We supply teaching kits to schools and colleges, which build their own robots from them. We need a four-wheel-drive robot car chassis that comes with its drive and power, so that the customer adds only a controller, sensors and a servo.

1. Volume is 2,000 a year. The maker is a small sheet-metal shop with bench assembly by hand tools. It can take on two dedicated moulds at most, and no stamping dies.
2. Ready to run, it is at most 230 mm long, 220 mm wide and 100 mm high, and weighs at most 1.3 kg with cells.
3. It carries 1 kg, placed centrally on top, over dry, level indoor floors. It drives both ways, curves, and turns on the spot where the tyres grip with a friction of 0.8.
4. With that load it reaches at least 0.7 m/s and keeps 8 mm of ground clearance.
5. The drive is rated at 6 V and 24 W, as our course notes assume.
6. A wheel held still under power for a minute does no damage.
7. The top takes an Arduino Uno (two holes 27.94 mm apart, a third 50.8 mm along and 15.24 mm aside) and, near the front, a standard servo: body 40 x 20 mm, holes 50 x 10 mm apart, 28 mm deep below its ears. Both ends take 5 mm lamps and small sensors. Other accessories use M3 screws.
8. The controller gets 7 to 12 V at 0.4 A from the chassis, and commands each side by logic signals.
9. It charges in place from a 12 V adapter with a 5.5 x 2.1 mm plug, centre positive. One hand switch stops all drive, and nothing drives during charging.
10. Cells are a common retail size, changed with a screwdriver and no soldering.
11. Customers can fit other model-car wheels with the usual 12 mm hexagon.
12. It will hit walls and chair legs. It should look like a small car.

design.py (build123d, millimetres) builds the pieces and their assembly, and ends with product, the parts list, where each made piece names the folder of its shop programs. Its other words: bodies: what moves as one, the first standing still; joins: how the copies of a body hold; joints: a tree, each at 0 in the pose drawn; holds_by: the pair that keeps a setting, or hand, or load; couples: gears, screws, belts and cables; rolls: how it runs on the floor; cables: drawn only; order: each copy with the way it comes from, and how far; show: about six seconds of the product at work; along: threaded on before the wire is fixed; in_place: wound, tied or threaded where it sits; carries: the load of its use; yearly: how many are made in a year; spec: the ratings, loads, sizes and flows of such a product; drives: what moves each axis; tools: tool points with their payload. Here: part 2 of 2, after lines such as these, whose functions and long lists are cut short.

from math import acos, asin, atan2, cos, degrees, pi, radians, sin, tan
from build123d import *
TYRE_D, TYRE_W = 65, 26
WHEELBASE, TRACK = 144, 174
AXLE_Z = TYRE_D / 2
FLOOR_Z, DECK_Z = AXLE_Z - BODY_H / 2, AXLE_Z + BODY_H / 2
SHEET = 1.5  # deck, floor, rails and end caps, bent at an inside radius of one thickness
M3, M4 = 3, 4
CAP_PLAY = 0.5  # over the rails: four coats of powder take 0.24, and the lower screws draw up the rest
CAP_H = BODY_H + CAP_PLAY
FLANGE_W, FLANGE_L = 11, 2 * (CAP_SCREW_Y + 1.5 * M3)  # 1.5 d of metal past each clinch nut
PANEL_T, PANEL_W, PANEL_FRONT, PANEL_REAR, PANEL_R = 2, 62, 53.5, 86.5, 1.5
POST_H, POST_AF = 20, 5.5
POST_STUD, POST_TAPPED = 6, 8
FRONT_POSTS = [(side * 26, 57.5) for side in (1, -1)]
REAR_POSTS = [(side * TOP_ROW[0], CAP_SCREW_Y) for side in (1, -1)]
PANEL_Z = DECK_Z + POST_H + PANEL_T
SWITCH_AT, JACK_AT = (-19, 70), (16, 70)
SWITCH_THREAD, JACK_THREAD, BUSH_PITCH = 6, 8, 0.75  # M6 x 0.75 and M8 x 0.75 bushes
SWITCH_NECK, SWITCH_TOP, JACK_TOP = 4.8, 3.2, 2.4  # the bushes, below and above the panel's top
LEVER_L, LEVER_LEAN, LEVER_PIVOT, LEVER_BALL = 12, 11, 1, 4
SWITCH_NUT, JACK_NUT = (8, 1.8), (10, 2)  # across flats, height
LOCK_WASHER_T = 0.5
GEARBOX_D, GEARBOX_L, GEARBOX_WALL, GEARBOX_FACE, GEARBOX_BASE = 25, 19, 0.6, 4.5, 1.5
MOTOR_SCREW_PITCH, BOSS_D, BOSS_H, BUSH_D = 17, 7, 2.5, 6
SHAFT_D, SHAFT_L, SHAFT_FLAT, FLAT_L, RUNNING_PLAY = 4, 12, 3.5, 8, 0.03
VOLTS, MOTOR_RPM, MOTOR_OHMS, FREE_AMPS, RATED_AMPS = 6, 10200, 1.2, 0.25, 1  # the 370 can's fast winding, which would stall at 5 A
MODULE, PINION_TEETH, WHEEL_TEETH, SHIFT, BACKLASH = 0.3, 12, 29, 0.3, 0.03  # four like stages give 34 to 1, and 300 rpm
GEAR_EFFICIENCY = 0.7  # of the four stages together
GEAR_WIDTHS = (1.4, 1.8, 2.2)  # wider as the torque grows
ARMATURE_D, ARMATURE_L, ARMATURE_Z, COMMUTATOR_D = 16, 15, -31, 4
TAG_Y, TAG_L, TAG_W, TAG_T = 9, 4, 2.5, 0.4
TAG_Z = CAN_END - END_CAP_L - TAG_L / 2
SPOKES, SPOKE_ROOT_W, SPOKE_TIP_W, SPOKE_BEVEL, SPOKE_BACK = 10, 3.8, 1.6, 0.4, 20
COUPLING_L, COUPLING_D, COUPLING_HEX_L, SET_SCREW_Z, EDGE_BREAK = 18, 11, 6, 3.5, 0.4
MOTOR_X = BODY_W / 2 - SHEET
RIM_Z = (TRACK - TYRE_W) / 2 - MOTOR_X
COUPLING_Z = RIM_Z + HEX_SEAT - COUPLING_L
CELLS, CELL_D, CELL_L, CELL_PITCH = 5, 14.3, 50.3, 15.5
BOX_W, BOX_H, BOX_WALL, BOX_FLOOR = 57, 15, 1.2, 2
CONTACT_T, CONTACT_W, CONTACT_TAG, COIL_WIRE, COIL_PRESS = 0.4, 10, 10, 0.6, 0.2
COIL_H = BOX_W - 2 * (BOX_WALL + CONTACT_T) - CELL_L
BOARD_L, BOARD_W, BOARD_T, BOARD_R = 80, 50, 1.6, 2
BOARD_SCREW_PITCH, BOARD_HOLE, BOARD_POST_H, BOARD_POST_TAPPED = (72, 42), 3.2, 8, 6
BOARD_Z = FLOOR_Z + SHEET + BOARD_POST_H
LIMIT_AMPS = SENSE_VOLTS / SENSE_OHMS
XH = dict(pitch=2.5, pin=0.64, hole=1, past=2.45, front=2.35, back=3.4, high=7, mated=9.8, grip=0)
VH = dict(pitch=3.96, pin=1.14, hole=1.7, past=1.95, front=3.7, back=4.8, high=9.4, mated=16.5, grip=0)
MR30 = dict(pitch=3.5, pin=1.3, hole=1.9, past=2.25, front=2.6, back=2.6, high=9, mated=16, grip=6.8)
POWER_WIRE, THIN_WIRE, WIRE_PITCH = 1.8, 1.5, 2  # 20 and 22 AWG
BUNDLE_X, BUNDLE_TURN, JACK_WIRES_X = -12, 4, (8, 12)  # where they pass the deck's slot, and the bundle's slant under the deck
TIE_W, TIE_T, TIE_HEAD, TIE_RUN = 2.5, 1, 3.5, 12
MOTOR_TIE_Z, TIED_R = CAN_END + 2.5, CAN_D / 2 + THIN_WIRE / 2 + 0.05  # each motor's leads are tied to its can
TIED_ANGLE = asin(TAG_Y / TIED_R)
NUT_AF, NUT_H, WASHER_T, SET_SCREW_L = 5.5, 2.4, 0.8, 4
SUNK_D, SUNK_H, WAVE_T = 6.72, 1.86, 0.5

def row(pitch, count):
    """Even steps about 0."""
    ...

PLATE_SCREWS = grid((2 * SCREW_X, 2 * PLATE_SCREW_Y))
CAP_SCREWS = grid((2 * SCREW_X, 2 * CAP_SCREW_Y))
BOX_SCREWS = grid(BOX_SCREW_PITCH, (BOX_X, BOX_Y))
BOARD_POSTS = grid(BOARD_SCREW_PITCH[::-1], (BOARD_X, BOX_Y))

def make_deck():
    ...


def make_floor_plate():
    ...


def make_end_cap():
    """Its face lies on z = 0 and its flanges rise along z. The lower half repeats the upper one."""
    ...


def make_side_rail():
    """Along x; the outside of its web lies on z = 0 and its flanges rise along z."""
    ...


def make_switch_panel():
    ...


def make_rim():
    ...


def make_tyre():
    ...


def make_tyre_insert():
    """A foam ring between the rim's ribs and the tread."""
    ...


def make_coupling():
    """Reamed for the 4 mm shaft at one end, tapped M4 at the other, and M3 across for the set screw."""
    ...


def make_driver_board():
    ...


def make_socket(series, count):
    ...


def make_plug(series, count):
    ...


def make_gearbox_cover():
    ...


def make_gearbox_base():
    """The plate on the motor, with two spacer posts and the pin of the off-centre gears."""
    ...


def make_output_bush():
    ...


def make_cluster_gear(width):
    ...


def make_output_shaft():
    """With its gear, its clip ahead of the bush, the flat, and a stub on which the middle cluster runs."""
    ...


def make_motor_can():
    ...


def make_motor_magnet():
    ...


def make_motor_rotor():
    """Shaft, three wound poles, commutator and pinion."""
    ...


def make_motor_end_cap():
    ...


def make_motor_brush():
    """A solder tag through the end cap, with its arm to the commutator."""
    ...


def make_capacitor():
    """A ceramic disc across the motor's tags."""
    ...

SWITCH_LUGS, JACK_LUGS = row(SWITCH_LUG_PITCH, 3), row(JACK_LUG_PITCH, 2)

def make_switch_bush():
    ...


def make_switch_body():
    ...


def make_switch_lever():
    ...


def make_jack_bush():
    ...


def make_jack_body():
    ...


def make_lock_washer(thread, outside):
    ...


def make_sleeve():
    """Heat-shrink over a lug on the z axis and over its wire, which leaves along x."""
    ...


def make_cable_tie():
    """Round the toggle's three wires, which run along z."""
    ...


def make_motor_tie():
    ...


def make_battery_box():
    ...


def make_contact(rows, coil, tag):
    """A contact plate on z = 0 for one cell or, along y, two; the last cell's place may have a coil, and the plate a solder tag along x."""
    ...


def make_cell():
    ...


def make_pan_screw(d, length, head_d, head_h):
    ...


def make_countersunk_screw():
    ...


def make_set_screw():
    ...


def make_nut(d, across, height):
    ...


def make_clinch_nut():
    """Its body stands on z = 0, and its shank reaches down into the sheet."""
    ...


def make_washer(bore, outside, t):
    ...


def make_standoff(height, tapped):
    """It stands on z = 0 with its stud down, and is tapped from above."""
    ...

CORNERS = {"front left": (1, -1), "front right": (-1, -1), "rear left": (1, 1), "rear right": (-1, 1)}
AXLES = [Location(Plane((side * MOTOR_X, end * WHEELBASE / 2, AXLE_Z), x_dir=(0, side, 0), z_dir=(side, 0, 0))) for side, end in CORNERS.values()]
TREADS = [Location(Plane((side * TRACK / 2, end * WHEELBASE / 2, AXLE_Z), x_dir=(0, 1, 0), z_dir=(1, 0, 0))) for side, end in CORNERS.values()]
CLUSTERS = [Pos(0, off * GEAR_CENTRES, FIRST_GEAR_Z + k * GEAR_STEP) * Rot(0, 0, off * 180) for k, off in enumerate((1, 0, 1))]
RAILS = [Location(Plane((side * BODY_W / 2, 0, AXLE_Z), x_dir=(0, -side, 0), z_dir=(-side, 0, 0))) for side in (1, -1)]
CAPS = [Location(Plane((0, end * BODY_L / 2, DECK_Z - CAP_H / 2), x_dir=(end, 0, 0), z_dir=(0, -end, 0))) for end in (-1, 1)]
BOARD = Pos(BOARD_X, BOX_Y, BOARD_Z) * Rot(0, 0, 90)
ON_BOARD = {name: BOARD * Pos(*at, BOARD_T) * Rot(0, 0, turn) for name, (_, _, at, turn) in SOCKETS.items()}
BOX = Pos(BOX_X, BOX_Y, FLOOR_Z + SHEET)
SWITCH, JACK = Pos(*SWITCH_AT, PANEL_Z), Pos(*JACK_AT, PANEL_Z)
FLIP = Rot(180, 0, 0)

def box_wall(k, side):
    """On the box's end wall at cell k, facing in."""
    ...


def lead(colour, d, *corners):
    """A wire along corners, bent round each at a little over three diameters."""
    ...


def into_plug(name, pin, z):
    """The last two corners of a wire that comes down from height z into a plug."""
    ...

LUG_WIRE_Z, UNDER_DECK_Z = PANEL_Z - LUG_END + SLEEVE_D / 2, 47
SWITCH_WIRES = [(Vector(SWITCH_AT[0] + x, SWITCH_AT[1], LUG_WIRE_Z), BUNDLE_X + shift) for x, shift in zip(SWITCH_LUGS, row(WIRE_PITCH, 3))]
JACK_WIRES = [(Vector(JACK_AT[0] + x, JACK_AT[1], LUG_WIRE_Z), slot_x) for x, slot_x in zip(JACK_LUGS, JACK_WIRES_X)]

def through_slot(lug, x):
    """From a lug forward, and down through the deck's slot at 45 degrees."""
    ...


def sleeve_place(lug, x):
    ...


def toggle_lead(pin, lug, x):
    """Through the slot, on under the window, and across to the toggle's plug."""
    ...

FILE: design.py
def motor_lead(name, pin, leave_x, *corners):
    """From a motor's upper or lower tag round its end, along the can under the tie as far as leave_x, and by the corners into its plug."""
    side, end = CORNERS[name]
    colour, up = {1: ("red", 1), 2: ("black", -1)}[pin]
    x, y, z = side * (MOTOR_X + TAG_Z - TAG_L / 2 + 0.5), end * (WHEELBASE / 2 - TIED_R * cos(TIED_ANGLE)), AXLE_Z + up * TAG_Y
    return lead(colour, THIN_WIRE, (x, end * WHEELBASE / 2, z), (x, y, z), (leave_x, y, z), *corners, *into_plug(name, pin, corners[-1][2]))


TIE = Pos(through_slot(*SWITCH_WIRES[1])[-1]) * Rot(0, 0, BUNDLE_TURN) * Pos(0, -TIE_RUN) * Rot(90, 0, 0)
MOTOR_TIES = [axle * Pos(0, 0, MOTOR_TIE_Z) * Rot(0, 0, 90 + 90 * side * end) for axle, (side, end) in zip(AXLES, CORNERS.values())]
RED_Z, BLACK_Z, LOW_Z = AXLE_Z + TAG_Y, 39.3, 20  # LOW_Z passes under a fitted servo
GAP_X, GAP_Z = -0.3, 27.5  # between the battery box and the board's sockets
MINUS_TAG, PLUS_TAG = (box_wall(0, -1) * Pos(-CONTACT_TAG + 1, 0, CONTACT_T)).position, (box_wall(CELLS - 1, 1) * Pos(CONTACT_TAG - 1, 0, CONTACT_T)).position

# Rails: BAT, 6 V from five NiMH cells, through the board's 5 A slow fuse to the toggle's common lug: 1.3 A cruising, 3.7 A in a loaded spin, 5.3 A for a moment at a start.
#   VM, 6 V, from the toggle's "run" lug, through a 5.5 milliohm MOSFET that blocks reversed cells, to both DRV8411 drivers; the toggle is the stop, and cuts all four drives.
#     Cells, contacts, fuse and MOSFET have 0.4 ohm, so VM sags to 3.9 V at a start, and to 3.3 V if AUX adds its full 1.4 A; the limit current needs 2.3 V across motor, bridge (0.4 ohm) and sense resistor.
#   AUX, 7.5 V and 0.5 A, from VM through a 1.75 A resettable fuse and a step-up converter to the controller's socket, which also has two inputs for each side and the drivers' fault line.
#     It stays up while VM sags, and the converter's diode keeps a controller on USB from feeding the drives past the toggle.
#   CHG, 0.18 A from a 12 V adapter (0.24 A into flat cells), from the jack's pin through a diode and 23.5 ohm to the toggle's other lug.
#     The cells trickle-charge only while the drives are off; the diode keeps the pin dead and blocks a reversed adapter.
# Motors, 1 A rated, each on a bridge of 4 A peak that chops at 1.33 A, by a red and a black 22 AWG lead with a 3 A XH plug: the front pair on U1, the rear pair on U2.
#   The two bridges of a side share their inputs. A blocked wheel puts 2.1 W into its winding, some 55 C of rise, and 0.7 W into its driver.
# The battery has 20 AWG leads with a 10 A VH plug, the toggle 20 AWG with a 15 A MR30 plug, the jack 22 AWG with an XH plug. There is no brake, encoder, sensor or fan.
# With the panel's two plugs pulled through the window the lid comes right off, and no lead is left over the cells.
cables = [
    *[toggle_lead(pin, *wire) for pin, wire in enumerate(SWITCH_WIRES, 1)],
    *[lead(colour, THIN_WIRE, *through_slot(*JACK_WIRES[k]), *into_plug("jack", k + 1, RED_Z)) for k, colour in enumerate(("black", "red"))],
    lead("red", POWER_WIRE, PLUS_TAG, (GAP_X, 42, PLUS_TAG.Z), (GAP_X, 33, GAP_Z), (GAP_X, 4, GAP_Z), (GAP_X, 4, UNDER_DECK_Z), *into_plug("battery", 2, UNDER_DECK_Z)),
    lead("black", POWER_WIRE, MINUS_TAG, (MINUS_TAG.X, -27, MINUS_TAG.Z), (-42, -27, LOW_Z), (16, -27, LOW_Z), (16, -27, UNDER_DECK_Z), *into_plug("battery", 1, UNDER_DECK_Z)),
    motor_lead("front left", 1, 33, (39, -45, RED_Z)),
    motor_lead("front left", 2, 33, (36, -52, 24), (36, -36, BLACK_Z)),
    motor_lead("front right", 1, -32, (-32, -50, RED_Z), (-22, -44, LOW_Z), (20, -44, LOW_Z), (27, -32, RED_Z)),
    motor_lead("front right", 2, -32, (-32, -50, LOW_Z), (22, -50, LOW_Z), (30, -34, BLACK_Z)),
    motor_lead("rear left", 1, 39, (39, 57, RED_Z)),
    motor_lead("rear left", 2, 38, (46, 57.8, 25), (47, 57.8, 44.5)),
    motor_lead("rear right", 1, -32, (-32, 55.8, 33.7), (8, 55.8, 33.7), (17, 53, BLACK_Z)),
    motor_lead("rear right", 2, -32, (-32, 69.5, 15.5), (-8, 69.5, 15.5), (6, 59, 36), (18, 57, RED_Z)),
]

if __name__ == "__main__":
    rail, cap, rim, tyre, insert, coupling = make_side_rail(), make_end_cap(), make_rim(), make_tyre(), make_tyre_insert(), make_coupling()
    cover, base, bush, shaft = make_gearbox_cover(), make_gearbox_base(), make_output_bush(), make_output_shaft()
    first_gear, second_gear, third_gear = map(make_cluster_gear, GEAR_WIDTHS)
    can, magnet, rotor, end_cap, brush, capacitor = make_motor_can(), make_motor_magnet(), make_motor_rotor(), make_motor_end_cap(), make_motor_brush(), make_capacitor()
    screw, wheel_screw, sunk_screw, set_screw = make_pan_screw(M3, 6, 5.6, 2.4), make_pan_screw(M4, 10, 8, 3.1), make_countersunk_screw(), make_set_screw()
    nut, switch_nut, clinch_nut, panel_screw = make_nut(M3, NUT_AF, NUT_H), make_nut(SWITCH_THREAD, *SWITCH_NUT), make_clinch_nut(), make_pan_screw(M3, 8, 5.6, 2.4)
    washer, wheel_spring, motor_spring, motor_tie = make_washer(4.3, 9, WASHER_T), make_washer(4.3, 9, WAVE_T), make_washer(3.2, 7, WAVE_T), make_motor_tie()
    post, board_post, sleeve, cell, link = make_standoff(POST_H, POST_TAPPED), make_standoff(BOARD_POST_H, BOARD_POST_TAPPED), make_sleeve(), make_cell(), make_contact(2, True, 0)
    socket, plug = make_socket(XH, 2), make_plug(XH, 2)
    assembly = Compound(children=[
        Pos(0, 0, FLOOR_Z) * make_floor_plate(),  # Floor plate-1
        Pos(0, 0, DECK_Z - SHEET) * make_deck(),  # Deck-1
        *[place * rail for place in RAILS],  # Side rail
        *[place * cap for place in CAPS],  # End cap
        Pos(0, 0, PANEL_Z - PANEL_T) * make_switch_panel(),  # Switch panel-1
        *[Pos(*at, DECK_Z) * post for at in FRONT_POSTS + REAR_POSTS],  # Standoff
        *[Pos(*at, DECK_Z - SHEET) * FLIP * nut for at in FRONT_POSTS + REAR_POSTS],  # Nut
        *[Pos(*at, BOARD_Z + BOARD_T) * nut for at in BOARD_POSTS],  # Nut
        *[Pos(*at, DECK_Z - 2 * SHEET) * FLIP * clinch_nut for at in PLATE_SCREWS + CAP_SCREWS],  # Clinch nut
        *[Pos(*at, FLOOR_Z + 2 * SHEET) * clinch_nut for at in PLATE_SCREWS + CAP_SCREWS],  # Clinch nut
        *[Pos(*at, FLOOR_Z) * FLIP * clinch_nut for at in BOX_SCREWS],  # Clinch nut
        *[Pos(*at, DECK_Z) * screw for at in PLATE_SCREWS + CAP_SCREWS],  # Screw
        *[Pos(*at, FLOOR_Z) * FLIP * screw for at in PLATE_SCREWS],  # Screw
        *[Pos(*at, DECK_Z - CAP_H) * FLIP * screw for at in CAP_SCREWS],  # Screw
        *[axle * Pos(x, 0, SHEET + WAVE_T) * screw for axle in AXLES for x in row(MOTOR_SCREW_PITCH, 2)],  # Screw
        *[Pos(*at, FLOOR_Z) * FLIP * screw for at in BOARD_POSTS],  # Screw
        *[Pos(*at, PANEL_Z) * panel_screw for at in FRONT_POSTS + REAR_POSTS],  # Panel screw
        *[axle * Pos(x, 0, SHEET) * motor_spring for axle in AXLES for x in row(MOTOR_SCREW_PITCH, 2)],  # Motor wave washer
        *[axle * cover for axle in AXLES],  # Gearbox cover
        *[axle * base for axle in AXLES],  # Gearbox base
        *[axle * bush for axle in AXLES],  # Output bush
        *[axle * CLUSTERS[0] * first_gear for axle in AXLES],  # First gear
        *[axle * CLUSTERS[1] * second_gear for axle in AXLES],  # Second gear
        *[axle * CLUSTERS[2] * third_gear for axle in AXLES],  # Third gear
        *[axle * shaft for axle in AXLES],  # Output shaft
        *[axle * can for axle in AXLES],  # Motor can
        *[axle * Rot(0, 0, turn) * magnet for axle in AXLES for turn in (0, 180)],  # Motor magnet
        *[axle * rotor for axle in AXLES],  # Motor rotor
        *[axle * end_cap for axle in AXLES],  # Motor end cap
        *[axle * Rot(0, 0, turn) * brush for axle in AXLES for turn in (0, 180)],  # Motor brush
        *[axle * Pos(0, 0, TAG_Z) * capacitor for axle in AXLES],  # Capacitor
        *[place * motor_tie for place in MOTOR_TIES],  # Motor tie
        *[axle * Pos(0, 0, COUPLING_Z) * coupling for axle in AXLES],  # Coupling
        *[axle * Pos(0, SHAFT_FLAT - SHAFT_D / 2 + SET_SCREW_L, COUPLING_Z + SET_SCREW_Z) * Rot(-90, 0, 0) * set_screw for axle in AXLES],  # Set screw
        *[axle * Pos(0, 0, RIM_Z) * rim for axle in AXLES],  # Rim
        *[place * insert for place in TREADS],  # Tyre insert
        *[place * tyre for place in TREADS],  # Tyre
        *[axle * Pos(0, 0, RIM_Z + SPOKE_BACK) * washer for axle in AXLES],  # Wheel washer
        *[axle * Pos(0, 0, RIM_Z + SPOKE_BACK + WASHER_T) * wheel_spring for axle in AXLES],  # Wheel wave washer
        *[axle * Pos(0, 0, RIM_Z + SPOKE_BACK + WASHER_T + WAVE_T) * wheel_screw for axle in AXLES],  # Wheel screw
        SWITCH * make_switch_body(),  # Switch body-1
        SWITCH * make_switch_bush(),  # Switch bush-1
        SWITCH * Pos(0, 0, LEVER_PIVOT) * Rot(0, LEVER_LEAN, 0) * make_switch_lever(),  # Switch lever-1
        *[SWITCH * Pos(0, 0, z) * Rot(0, 0, 30) * switch_nut for z in (-PANEL_T - LOCK_WASHER_T - SWITCH_NUT[1], 0)],  # Switch nut
        SWITCH * Pos(0, 0, -PANEL_T) * make_lock_washer(SWITCH_THREAD, 10),  # Switch washer-1
        JACK * make_jack_body(),  # Jack body-1
        JACK * make_jack_bush(),  # Jack bush-1
        JACK * Rot(0, 0, 30) * make_nut(JACK_THREAD, *JACK_NUT),  # Jack nut-1
        JACK * Pos(0, 0, -PANEL_T) * make_lock_washer(JACK_THREAD, 11),  # Jack washer-1
        *[sleeve_place(*wire) * sleeve for wire in SWITCH_WIRES + JACK_WIRES],  # Sleeve
        TIE * make_cable_tie(),  # Cable tie-1
        BOX * make_battery_box(),  # Battery box-1
        *[box_wall(k, (-1) ** k) * link for k in range(CELLS - 1)],  # Cell link
        box_wall(0, -1) * make_contact(1, True, -1),  # Minus contact-1
        box_wall(CELLS - 1, 1) * make_contact(1, False, 1),  # Plus contact-1
        *[box_wall(k, -(-1) ** k) * Pos(0, 0, CONTACT_T + COIL_H) * cell for k in range(CELLS)],  # Cell
        *[Pos(*at, FLOOR_Z + SHEET + BOX_FLOOR) * sunk_screw for at in BOX_SCREWS],  # Box screw
        BOARD * make_driver_board(),  # Driver board-1
        *[Pos(*at, BOARD_Z) * FLIP * board_post for at in BOARD_POSTS],  # Board standoff
        *[ON_BOARD[name] * socket for name in (*CORNERS, "jack")],  # XH socket
        *[ON_BOARD[name] * plug for name in (*CORNERS, "jack")],  # XH plug
        ON_BOARD["battery"] * make_socket(VH, 2),  # Battery socket-1
        ON_BOARD["battery"] * make_plug(VH, 2),  # Battery plug-1
        ON_BOARD["switch"] * make_socket(MR30, 3),  # Switch socket-1
        ON_BOARD["switch"] * make_plug(MR30, 3),  # Switch plug-1
        ON_BOARD["controller"] * make_socket(XH, 7),  # Controller socket-1
    ])


def copies(piece, *numbers):
    return [f"{piece}-{n}" for n in numbers]


def span(piece, first, count):
    return copies(piece, *range(first, first + count))


def thread(male, d, pitch, start, end):
    return {"male": male, "d": d, "pitch": pitch, "from": list(start), "to": list(end)}


def over_lever(straight, way=1):
    """A path off the toggle's bush, and on along its leaning lever."""
    return [[0, 0, way * straight], [way * LEVER_L * tan(radians(LEVER_LEAN)), 0, way * LEVER_L]]


def standoff_threads(height, tapped):
    return [thread(True, M3, 0.5, (0, 0, 0), (0, 0, -POST_STUD)), thread(False, M3, 0.5, (0, 0, height), (0, 0, height - tapped))]


def bought(name, material, finish, grams, **more):
    return {"bought": name, "material": material, "finish": finish, "grams": grams, **more}


GEAR_MOTOR = "25GA-370 high-power gear motor 6 V 6 W, 300 rpm, with steel spur gearbox 34:1"
TOGGLE, JACK_UNIT, BATTERY_BOX = "toggle switch MTS-102, changeover, 6 A", "DC jack 5.5 x 2.1, panel socket, 3 A", "battery box for 5 AA cells, 6 V, with nickel-plated bronze contacts and a label CHARGE NIMH ONLY"
BLACK = "#1c1d1f paint"
GEARS = ("First gear", "Second gear", "Third gear")
STAGE = WHEEL_TEETH / PINION_TEETH
RATIO = STAGE ** (len(GEARS) + 1)
# A wheel gets 0.127 N m for each ampere over the free current: 0.096 rated, and 0.138 at the drivers' limit.
# A spin on the spot with the payload, at a friction of 0.8, takes 0.086 N m and 0.93 A a wheel; unloaded it takes 0.045 N m.
MOTOR_NM_PER_AMP = (VOLTS - FREE_AMPS * MOTOR_OHMS) / (MOTOR_RPM * pi / 30)
RATED_NM, PEAK_NM = (round(MOTOR_NM_PER_AMP * (amps - FREE_AMPS) * RATIO * GEAR_EFFICIENCY, 3) for amps in (RATED_AMPS, LIMIT_AMPS))
X, Y, Z = [1, 0, 0], [0, 1, 0], [0, 0, 1]
BELOW = [0, 0, -1]

bodies, joints, couples, drives = {"body": [], "toggle": ["Switch lever-1"]}, [], [], []
joins, rail_steps, wheel_steps = [], {}, []
for n, side in enumerate((1, -1), 1):
    upper, lower = (copies("Clinch nut", *range(first, first + 8, 2)) for first in (n, n + 8))
    joins += [[name, f"Side rail-{n}", "press"] for name in upper + lower]
    rail_steps[side] = [{"put": [f"Side rail-{n}"]}, *[{"put": nuts, "path": [[0, 0, z], [-side * FLANGE_W, 0, 0]]} for nuts, z in ((upper, -3), (lower, 3))]]
for n, (name, (side, end)) in enumerate(CORNERS.items(), 1):
    axle, out, inward = AXLES[n - 1], [side, 0, 0], [-side, 0, 0]
    bodies[name] = [f"{piece}-{n}" for piece in ("Output shaft", "Coupling", "Set screw", "Rim", "Tyre insert", "Tyre", "Wheel washer", "Wheel wave washer", "Wheel screw")]
    joints.append({"name": name, "type": "hinge", "on": "body", "moves": name, "at": list(axle.position), "axis": X})
    drives.append({"joint": name, "by": [f"Motor can-{n}", f"Motor rotor-{n}"], "rated": RATED_NM, "peak": PEAK_NM, "speed": round(MOTOR_RPM / RATIO) * 6})
    # The train from the wheel back to the motor: three cluster gears, then the rotor
    train = [(name, f"Output shaft-{n}", axle)]
    train += [(f"{name} gear {k + 1}", f"{GEARS[k]}-{n}", axle * CLUSTERS[k]) for k in (2, 1, 0)]
    train += [(f"{name} rotor", f"Motor rotor-{n}", axle * Pos(0, 0, ARMATURE_Z))]
    for (driver, driver_copy, _), (follower, copy, place) in zip(train, train[1:]):
        bodies[follower] = [copy]
        joints.append({"name": follower, "type": "hinge", "on": "body", "moves": follower, "at": list(place.position), "axis": X})
        couples.append({"follows": follower, "drive": driver, "ratio": -STAGE, "between": [copy, driver_copy]})
    joins += [[f"Tyre-{n}", f"Rim-{n}", "press"], [f"Motor tie-{n}", f"Motor can-{n}", "tie"], *[[f"Capacitor-{n}", tag, "solder"] for tag in span("Motor brush", 2 * n - 1, 2)]]
    unit = [f"{piece}-{n}" for piece in ("Gearbox cover", "Gearbox base", "Output bush", "Output shaft", "Motor can", "Motor rotor", "Motor end cap", *GEARS)]
    unit += span("Motor magnet", 2 * n - 1, 2) + span("Motor brush", 2 * n - 1, 2)
    rail_steps[side] += [
        {"put": unit, "from": inward, "travel": 30},
        {"put": span("Motor wave washer", 2 * n - 1, 2), "from": out, "travel": 15},
        {"put": span("Screw", 15 + 2 * n, 2), "from": out, "travel": 20},
        {"put": [f"Capacitor-{n}"], "from": inward, "travel": 10},
        {"put": [f"Motor tie-{n}"], "in_place": "tied"},
        {"put": [f"Coupling-{n}"], "from": out, "travel": 15},
        {"put": [f"Set screw-{n}"], "from": Z, "travel": 30},
    ]
    wheel_steps += [
        {"group": f"{name} wheel", "steps": [{"put": [f"Rim-{n}"]}, {"put": [f"Tyre insert-{n}"], "from": inward, "travel": 30}, {"put": [f"Tyre-{n}"], "from": inward, "travel": 30}]},
        {"put": [f"@{name} wheel"], "from": out, "travel": 30},
        {"put": [f"Wheel washer-{n}"], "from": out, "travel": 15},
        {"put": [f"Wheel wave washer-{n}"], "from": out, "travel": 15},
        {"put": [f"Wheel screw-{n}"], "from": out, "travel": 20},
    ]
sockets = span("XH socket", 1, 5) + ["Battery socket-1", "Switch socket-1"]
plugs = [name.replace("socket", "plug") for name in sockets]
panel_plugs = ["XH plug-5", "Switch plug-1"]
contacts = span("Cell link", 1, CELLS - 1) + ["Minus contact-1", "Plus contact-1"]

product = {
    "name": "4WD aluminium robot car chassis",
    "yearly": 2000,
    "pieces": {
        "Floor plate": {"folder": "floor_plate", "material": "aluminium 6061-T6", "finish": BLACK},
        "Deck": {"folder": "deck", "material": "aluminium 6061-T6", "finish": BLACK},
        "Side rail": {"folder": "side_rail", "material": "aluminium 5052-H32", "finish": BLACK},
        "End cap": {"folder": "end_cap", "material": "aluminium 5052-H32", "finish": BLACK},
        "Switch panel": {"folder": "switch_panel", "material": "aluminium 5052-H32", "finish": "black paint"},
        "Rim": {"folder": "rim", "material": "ABS", "finish": "chrome"},
        "Tyre": {"folder": "tyre", "material": "rubber NR", "finish": "black rubber"},
        "Tyre insert": {"folder": "tyre_insert", "material": "foam", "finish": "dark grey plastic"},
        "Coupling": {"folder": "coupling", "material": "brass C360", "finish": "brass"},
        "Driver board": {"folder": "driver_board", "material": "FR4", "finish": "black plastic"},
        "Gearbox cover": bought(GEAR_MOTOR, "steel", "steel", 19, threads=[thread(False, M3, 0.5, (x, 0, 0), (x, 0, -GEARBOX_FACE)) for x in row(MOTOR_SCREW_PITCH, 2)]),
        "Gearbox base": bought(GEAR_MOTOR, "steel", "steel", 7),
        "Output bush": bought(GEAR_MOTOR, "sintered bronze", "brass", 1.2),
        **{gear: bought(GEAR_MOTOR, "steel", "steel", grams) for gear, grams in zip(GEARS, (0.8, 0.9, 1.1))},
        "Output shaft": bought(GEAR_MOTOR, "steel", "steel", 3.2),
        "Motor can": bought(GEAR_MOTOR, "steel", "zinc steel", 16),
        "Motor magnet": bought(GEAR_MOTOR, "ferrite", "dark grey plastic", 6),
        "Motor rotor": bought(GEAR_MOTOR, "steel", "copper", 21),
        "Motor end cap": bought(GEAR_MOTOR, "PA6", "black plastic", 1.2),
        "Motor brush": bought(GEAR_MOTOR, "phosphor bronze", "brass", 0.2),
        "Capacitor": bought("ceramic disc capacitor 100 nF 50 V", "copper", "#c8862c plastic", 0.1),
        "Switch body": bought(TOGGLE, "PA6", "#1f4f9e plastic", 2.5),
        "Switch bush": bought(TOGGLE, "brass", "chrome", 1.5, threads=[thread(True, SWITCH_THREAD, BUSH_PITCH, (0, 0, -SWITCH_NECK), (0, 0, SWITCH_TOP))]),
        "Switch lever": bought(TOGGLE, "brass", "chrome", 0.7),
        "Switch nut": bought("panel nut M6 x 0.75, 8 across flats", "brass", "chrome", 0.4, threads=[thread(False, SWITCH_THREAD, BUSH_PITCH, (0, 0, 0), (0, 0, SWITCH_NUT[1]))]),
        "Switch washer": bought("lock washer 6.4 x 10", "steel", "zinc steel", 0.2),
        "Jack body": bought(JACK_UNIT, "PA6", "black plastic", 1.2),
        "Jack bush": bought(JACK_UNIT, "brass", "chrome", 1.5, threads=[thread(True, JACK_THREAD, BUSH_PITCH, (0, 0, -PANEL_T), (0, 0, JACK_TOP))]),
        "Jack nut": bought("panel nut M8 x 0.75, 10 across flats", "brass", "chrome", 0.6, threads=[thread(False, JACK_THREAD, BUSH_PITCH, (0, 0, 0), (0, 0, JACK_NUT[1]))]),
        "Jack washer": bought("lock washer 8.4 x 11", "steel", "zinc steel", 0.2),
        "Sleeve": bought("heat-shrink sleeve 3 mm", "rubber", "black rubber", 0.05),
        "Cable tie": bought("cable tie 2.5 x 100", "PA6", "dark grey plastic", 0.1),
        "Motor tie": bought("cable tie 2.5 x 120", "PA6", "black plastic", 0.3),
        "Battery box": bought(BATTERY_BOX, "ABS", "black plastic", 15),
        # The contacts' coils are drawn as fitted; free, they stand some 4 mm higher
        "Cell link": bought(BATTERY_BOX, "phosphor bronze", "steel", 0.9, flexible=True),
        "Minus contact": bought(BATTERY_BOX, "phosphor bronze", "steel", 0.5, flexible=True),
        "Plus contact": bought(BATTERY_BOX, "phosphor bronze", "steel", 0.4),
        "Cell": {"bought": "CELL AA", "finish": "#23282b plastic", "grams": 27},  # NiMH, 1.2 V
        "XH socket": bought("JST XH socket B2B-XH-A, 2 pins, 3 A", "PA6", "black plastic", 0.3),
        "XH plug": bought("JST XH plug XHP-2, 2 pins, 3 A", "PA6", "black plastic", 0.2),
        "Battery socket": bought("JST VH socket B2P-VH, 2 pins, 10 A", "PA6", "black plastic", 0.7),
        "Battery plug": bought("JST VH plug VHR-2N, 2 pins, 10 A", "PA6", "black plastic", 0.7),
        "Switch socket": bought("Amass MR30PB board socket, 3 pins, 15 A", "PA6", "black plastic", 1),
        "Switch plug": bought("Amass MR30 plug, 3 pins, 15 A", "PA6", "black plastic", 1),
        "Controller socket": bought("JST XH socket B7B-XH-A, 7 pins, 3 A", "PA6", "black plastic", 0.7),
        "Standoff": bought(f"nylon hexagon standoff M3 x {POST_H}, male and female", "PA6", "white plastic", 0.6, threads=standoff_threads(POST_H, POST_TAPPED)),
        "Board standoff": bought(f"brass hexagon standoff M3 x {BOARD_POST_H}, male and female", "brass", "brass", 1.7, threads=standoff_threads(BOARD_POST_H, BOARD_POST_TAPPED)),
        "Screw": {"bought": "ISO7045 M3x6", "finish": "chrome"},
        "Panel screw": {"bought": "ISO7045 M3x8", "finish": "chrome"},
        "Nut": {"bought": "ISO4032 M3"},
        "Clinch nut": {"bought": "CLINCH M3"},
        "Box screw": {"bought": "ISO10642 M3x6"},  # with a locking patch
        "Set screw": {"bought": "ISO4026 M3x4"},  # with a locking patch
        "Motor wave washer": {"bought": "DIN137 M3"},
        "Wheel wave washer": {"bought": "DIN137 M4"},
        "Wheel screw": {"bought": "ISO7045 M4x10", "finish": "chrome"},
        "Wheel washer": {"bought": "ISO7089 M4"},
    },
    "bodies": bodies,
    "joins": [
        *joins,
        *[[name, "Driver board-1", "solder"] for name in (*sockets, "Controller socket-1")],
        *[[plug, socket, "press"] for plug, socket in zip(plugs, sockets)],  # held by their contacts and a latch
        *[[name, "Floor plate-1", "press"] for name in span("Clinch nut", 17, 4)],
        *[[cell, "Battery box-1", "snap"] for cell in span("Cell", 1, CELLS)],
        *[[f"Sleeve-{n}", "Switch body-1" if n <= len(SWITCH_LUGS) else "Jack body-1", "crimp"] for n in range(1, 6)],  # shrunk on by heat
    ],
    "joints": [
        *joints,
        # 0 is "charge", and the other end "run"; the switch's own spring holds it past centre at both
        {"name": "toggle", "type": "hinge", "on": "body", "moves": "toggle", "at": [*SWITCH_AT, PANEL_Z + LEVER_PIVOT], "axis": Y, "range": [-2 * LEVER_LEAN, 0], "holds_by": ["Switch lever-1", "Switch bush-1"]},
    ],
    "couples": couples,
    "drives": drives,
    "tools": [{"on": "Deck-1", "at": [0, 0, DECK_Z], "payload_kg": 1}],
    "rolls": {"along": [0, -1, 0], "wheels": [[name, f"Tyre-{n}"] for n, name in enumerate(CORNERS, 1)]},
    "carries": [{"on": ["Deck-1"], "newtons": 10}],
    "cables": cables,
    "order": [
        {"put": ["Floor plate-1"]},
        {"put": span("Clinch nut", 17, 4), "from": BELOW, "travel": 5},
        {"put": ["Battery box-1", *contacts], "from": Z, "travel": 30},
        {"put": span("Box screw", 1, 4), "from": Z, "travel": 25},
        {"put": span("Board standoff", 1, 4), "from": Z, "travel": 20},
        {"put": span("Screw", 25, 4), "from": BELOW, "travel": 10},
        {"group": "driver", "steps": [{"put": ["Driver board-1"]}, {"put": [*sockets, "Controller socket-1"], "from": Z, "travel": 10}]},
        {"put": ["@driver"], "from": Z, "travel": 20},
        {"put": span("Nut", 5, 4), "from": Z, "travel": 20},
        {"group": "left drive", "steps": rail_steps[1]},
        {"put": ["@left drive"], "from": X, "travel": 70},
        {"group": "right drive", "steps": rail_steps[-1]},
        {"put": ["@right drive"], "from": [-1, 0, 0], "travel": 70},
        {"put": span("Screw", 9, 4), "from": BELOW, "travel": 10},
        {"put": ["End cap-1"], "path": [[0, 0, CAP_PLAY / 2], [0, -30, 0]]},
        {"group": "rear cap", "steps": [{"put": ["End cap-2"]}, {"put": span("Standoff", 3, 2), "from": Z, "travel": 10}, {"put": span("Nut", 3, 2), "from": BELOW, "travel": 8}]},
        {"put": ["@rear cap"], "path": [[0, 0, CAP_PLAY / 2], [0, 30, 0]]},
        {"put": span("Screw", 5, 4), "from": Z, "travel": 10},
        {"put": span("Screw", 13, 4), "from": BELOW, "travel": 10},
        {"put": [plug for plug in plugs if plug not in panel_plugs], "from": Z, "travel": 30},
        {"put": span("Cell", 1, CELLS), "from": Z, "travel": 40},
        {"group": "lid", "steps": [{"put": ["Deck-1"]}, {"put": span("Standoff", 1, 2), "from": Z, "travel": 10}, {"put": span("Nut", 1, 2), "from": BELOW, "travel": 8}]},
        {"put": ["@lid"], "from": Z, "travel": 40},
        {"put": span("Screw", 1, 4), "from": Z, "travel": 10},
        {"group": "toggle", "steps": [{"put": ["Switch body-1", "Switch bush-1", "Switch lever-1"]}, {"put": ["Switch nut-1"], "path": over_lever(8)}, {"put": ["Switch washer-1"], "path": over_lever(6)}]},
        {"group": "jack", "steps": [{"put": ["Jack body-1", "Jack bush-1"]}, {"put": ["Jack washer-1"], "from": Z, "travel": 10}]},
        {"group": "panel", "steps": [
            {"put": ["Switch panel-1"]},
            {"put": ["@toggle"], "path": over_lever(6, -1)},
            {"put": ["@jack"], "from": BELOW, "travel": 10},
            {"put": ["Switch nut-2"], "path": over_lever(4)},
            {"put": ["Jack nut-1"], "from": Z, "travel": 10},
            {"put": span("Sleeve", 1, 5), "from": BELOW, "travel": 10},
        ]},
        # The panel comes wired, with both plugs on: they drop through the deck's slot, and are pushed home through the window
        {"put": ["@panel"], "from": Z, "travel": 30},
        {"put": span("Panel screw", 1, 4), "from": Z, "travel": 10},
        {"put": panel_plugs, "from": Z, "travel": 30},
        {"put": ["Cable tie-1"], "in_place": "tied"},
        *wheel_steps,
    ],
    "show": [
        {"move": {"toggle": -2 * LEVER_LEAN}, "seconds": 0.5},
        {"move": {"roll": 250}, "seconds": 1.8},
        {"move": {"roll": -100}, "seconds": 2.2},
        {"move": {"roll": 0}, "seconds": 1},
        {"move": {"toggle": 0}, "seconds": 0.5},
    ],
    "spec": {"size": [TRACK + TYRE_W, WHEELBASE + TYRE_D, None], "grams": 1100, "volts": VOLTS, "watts": len(CORNERS) * VOLTS * RATED_AMPS,
             "loads": [{"joint": name, "newton_metres": PEAK_NM} for name in CORNERS]},
}
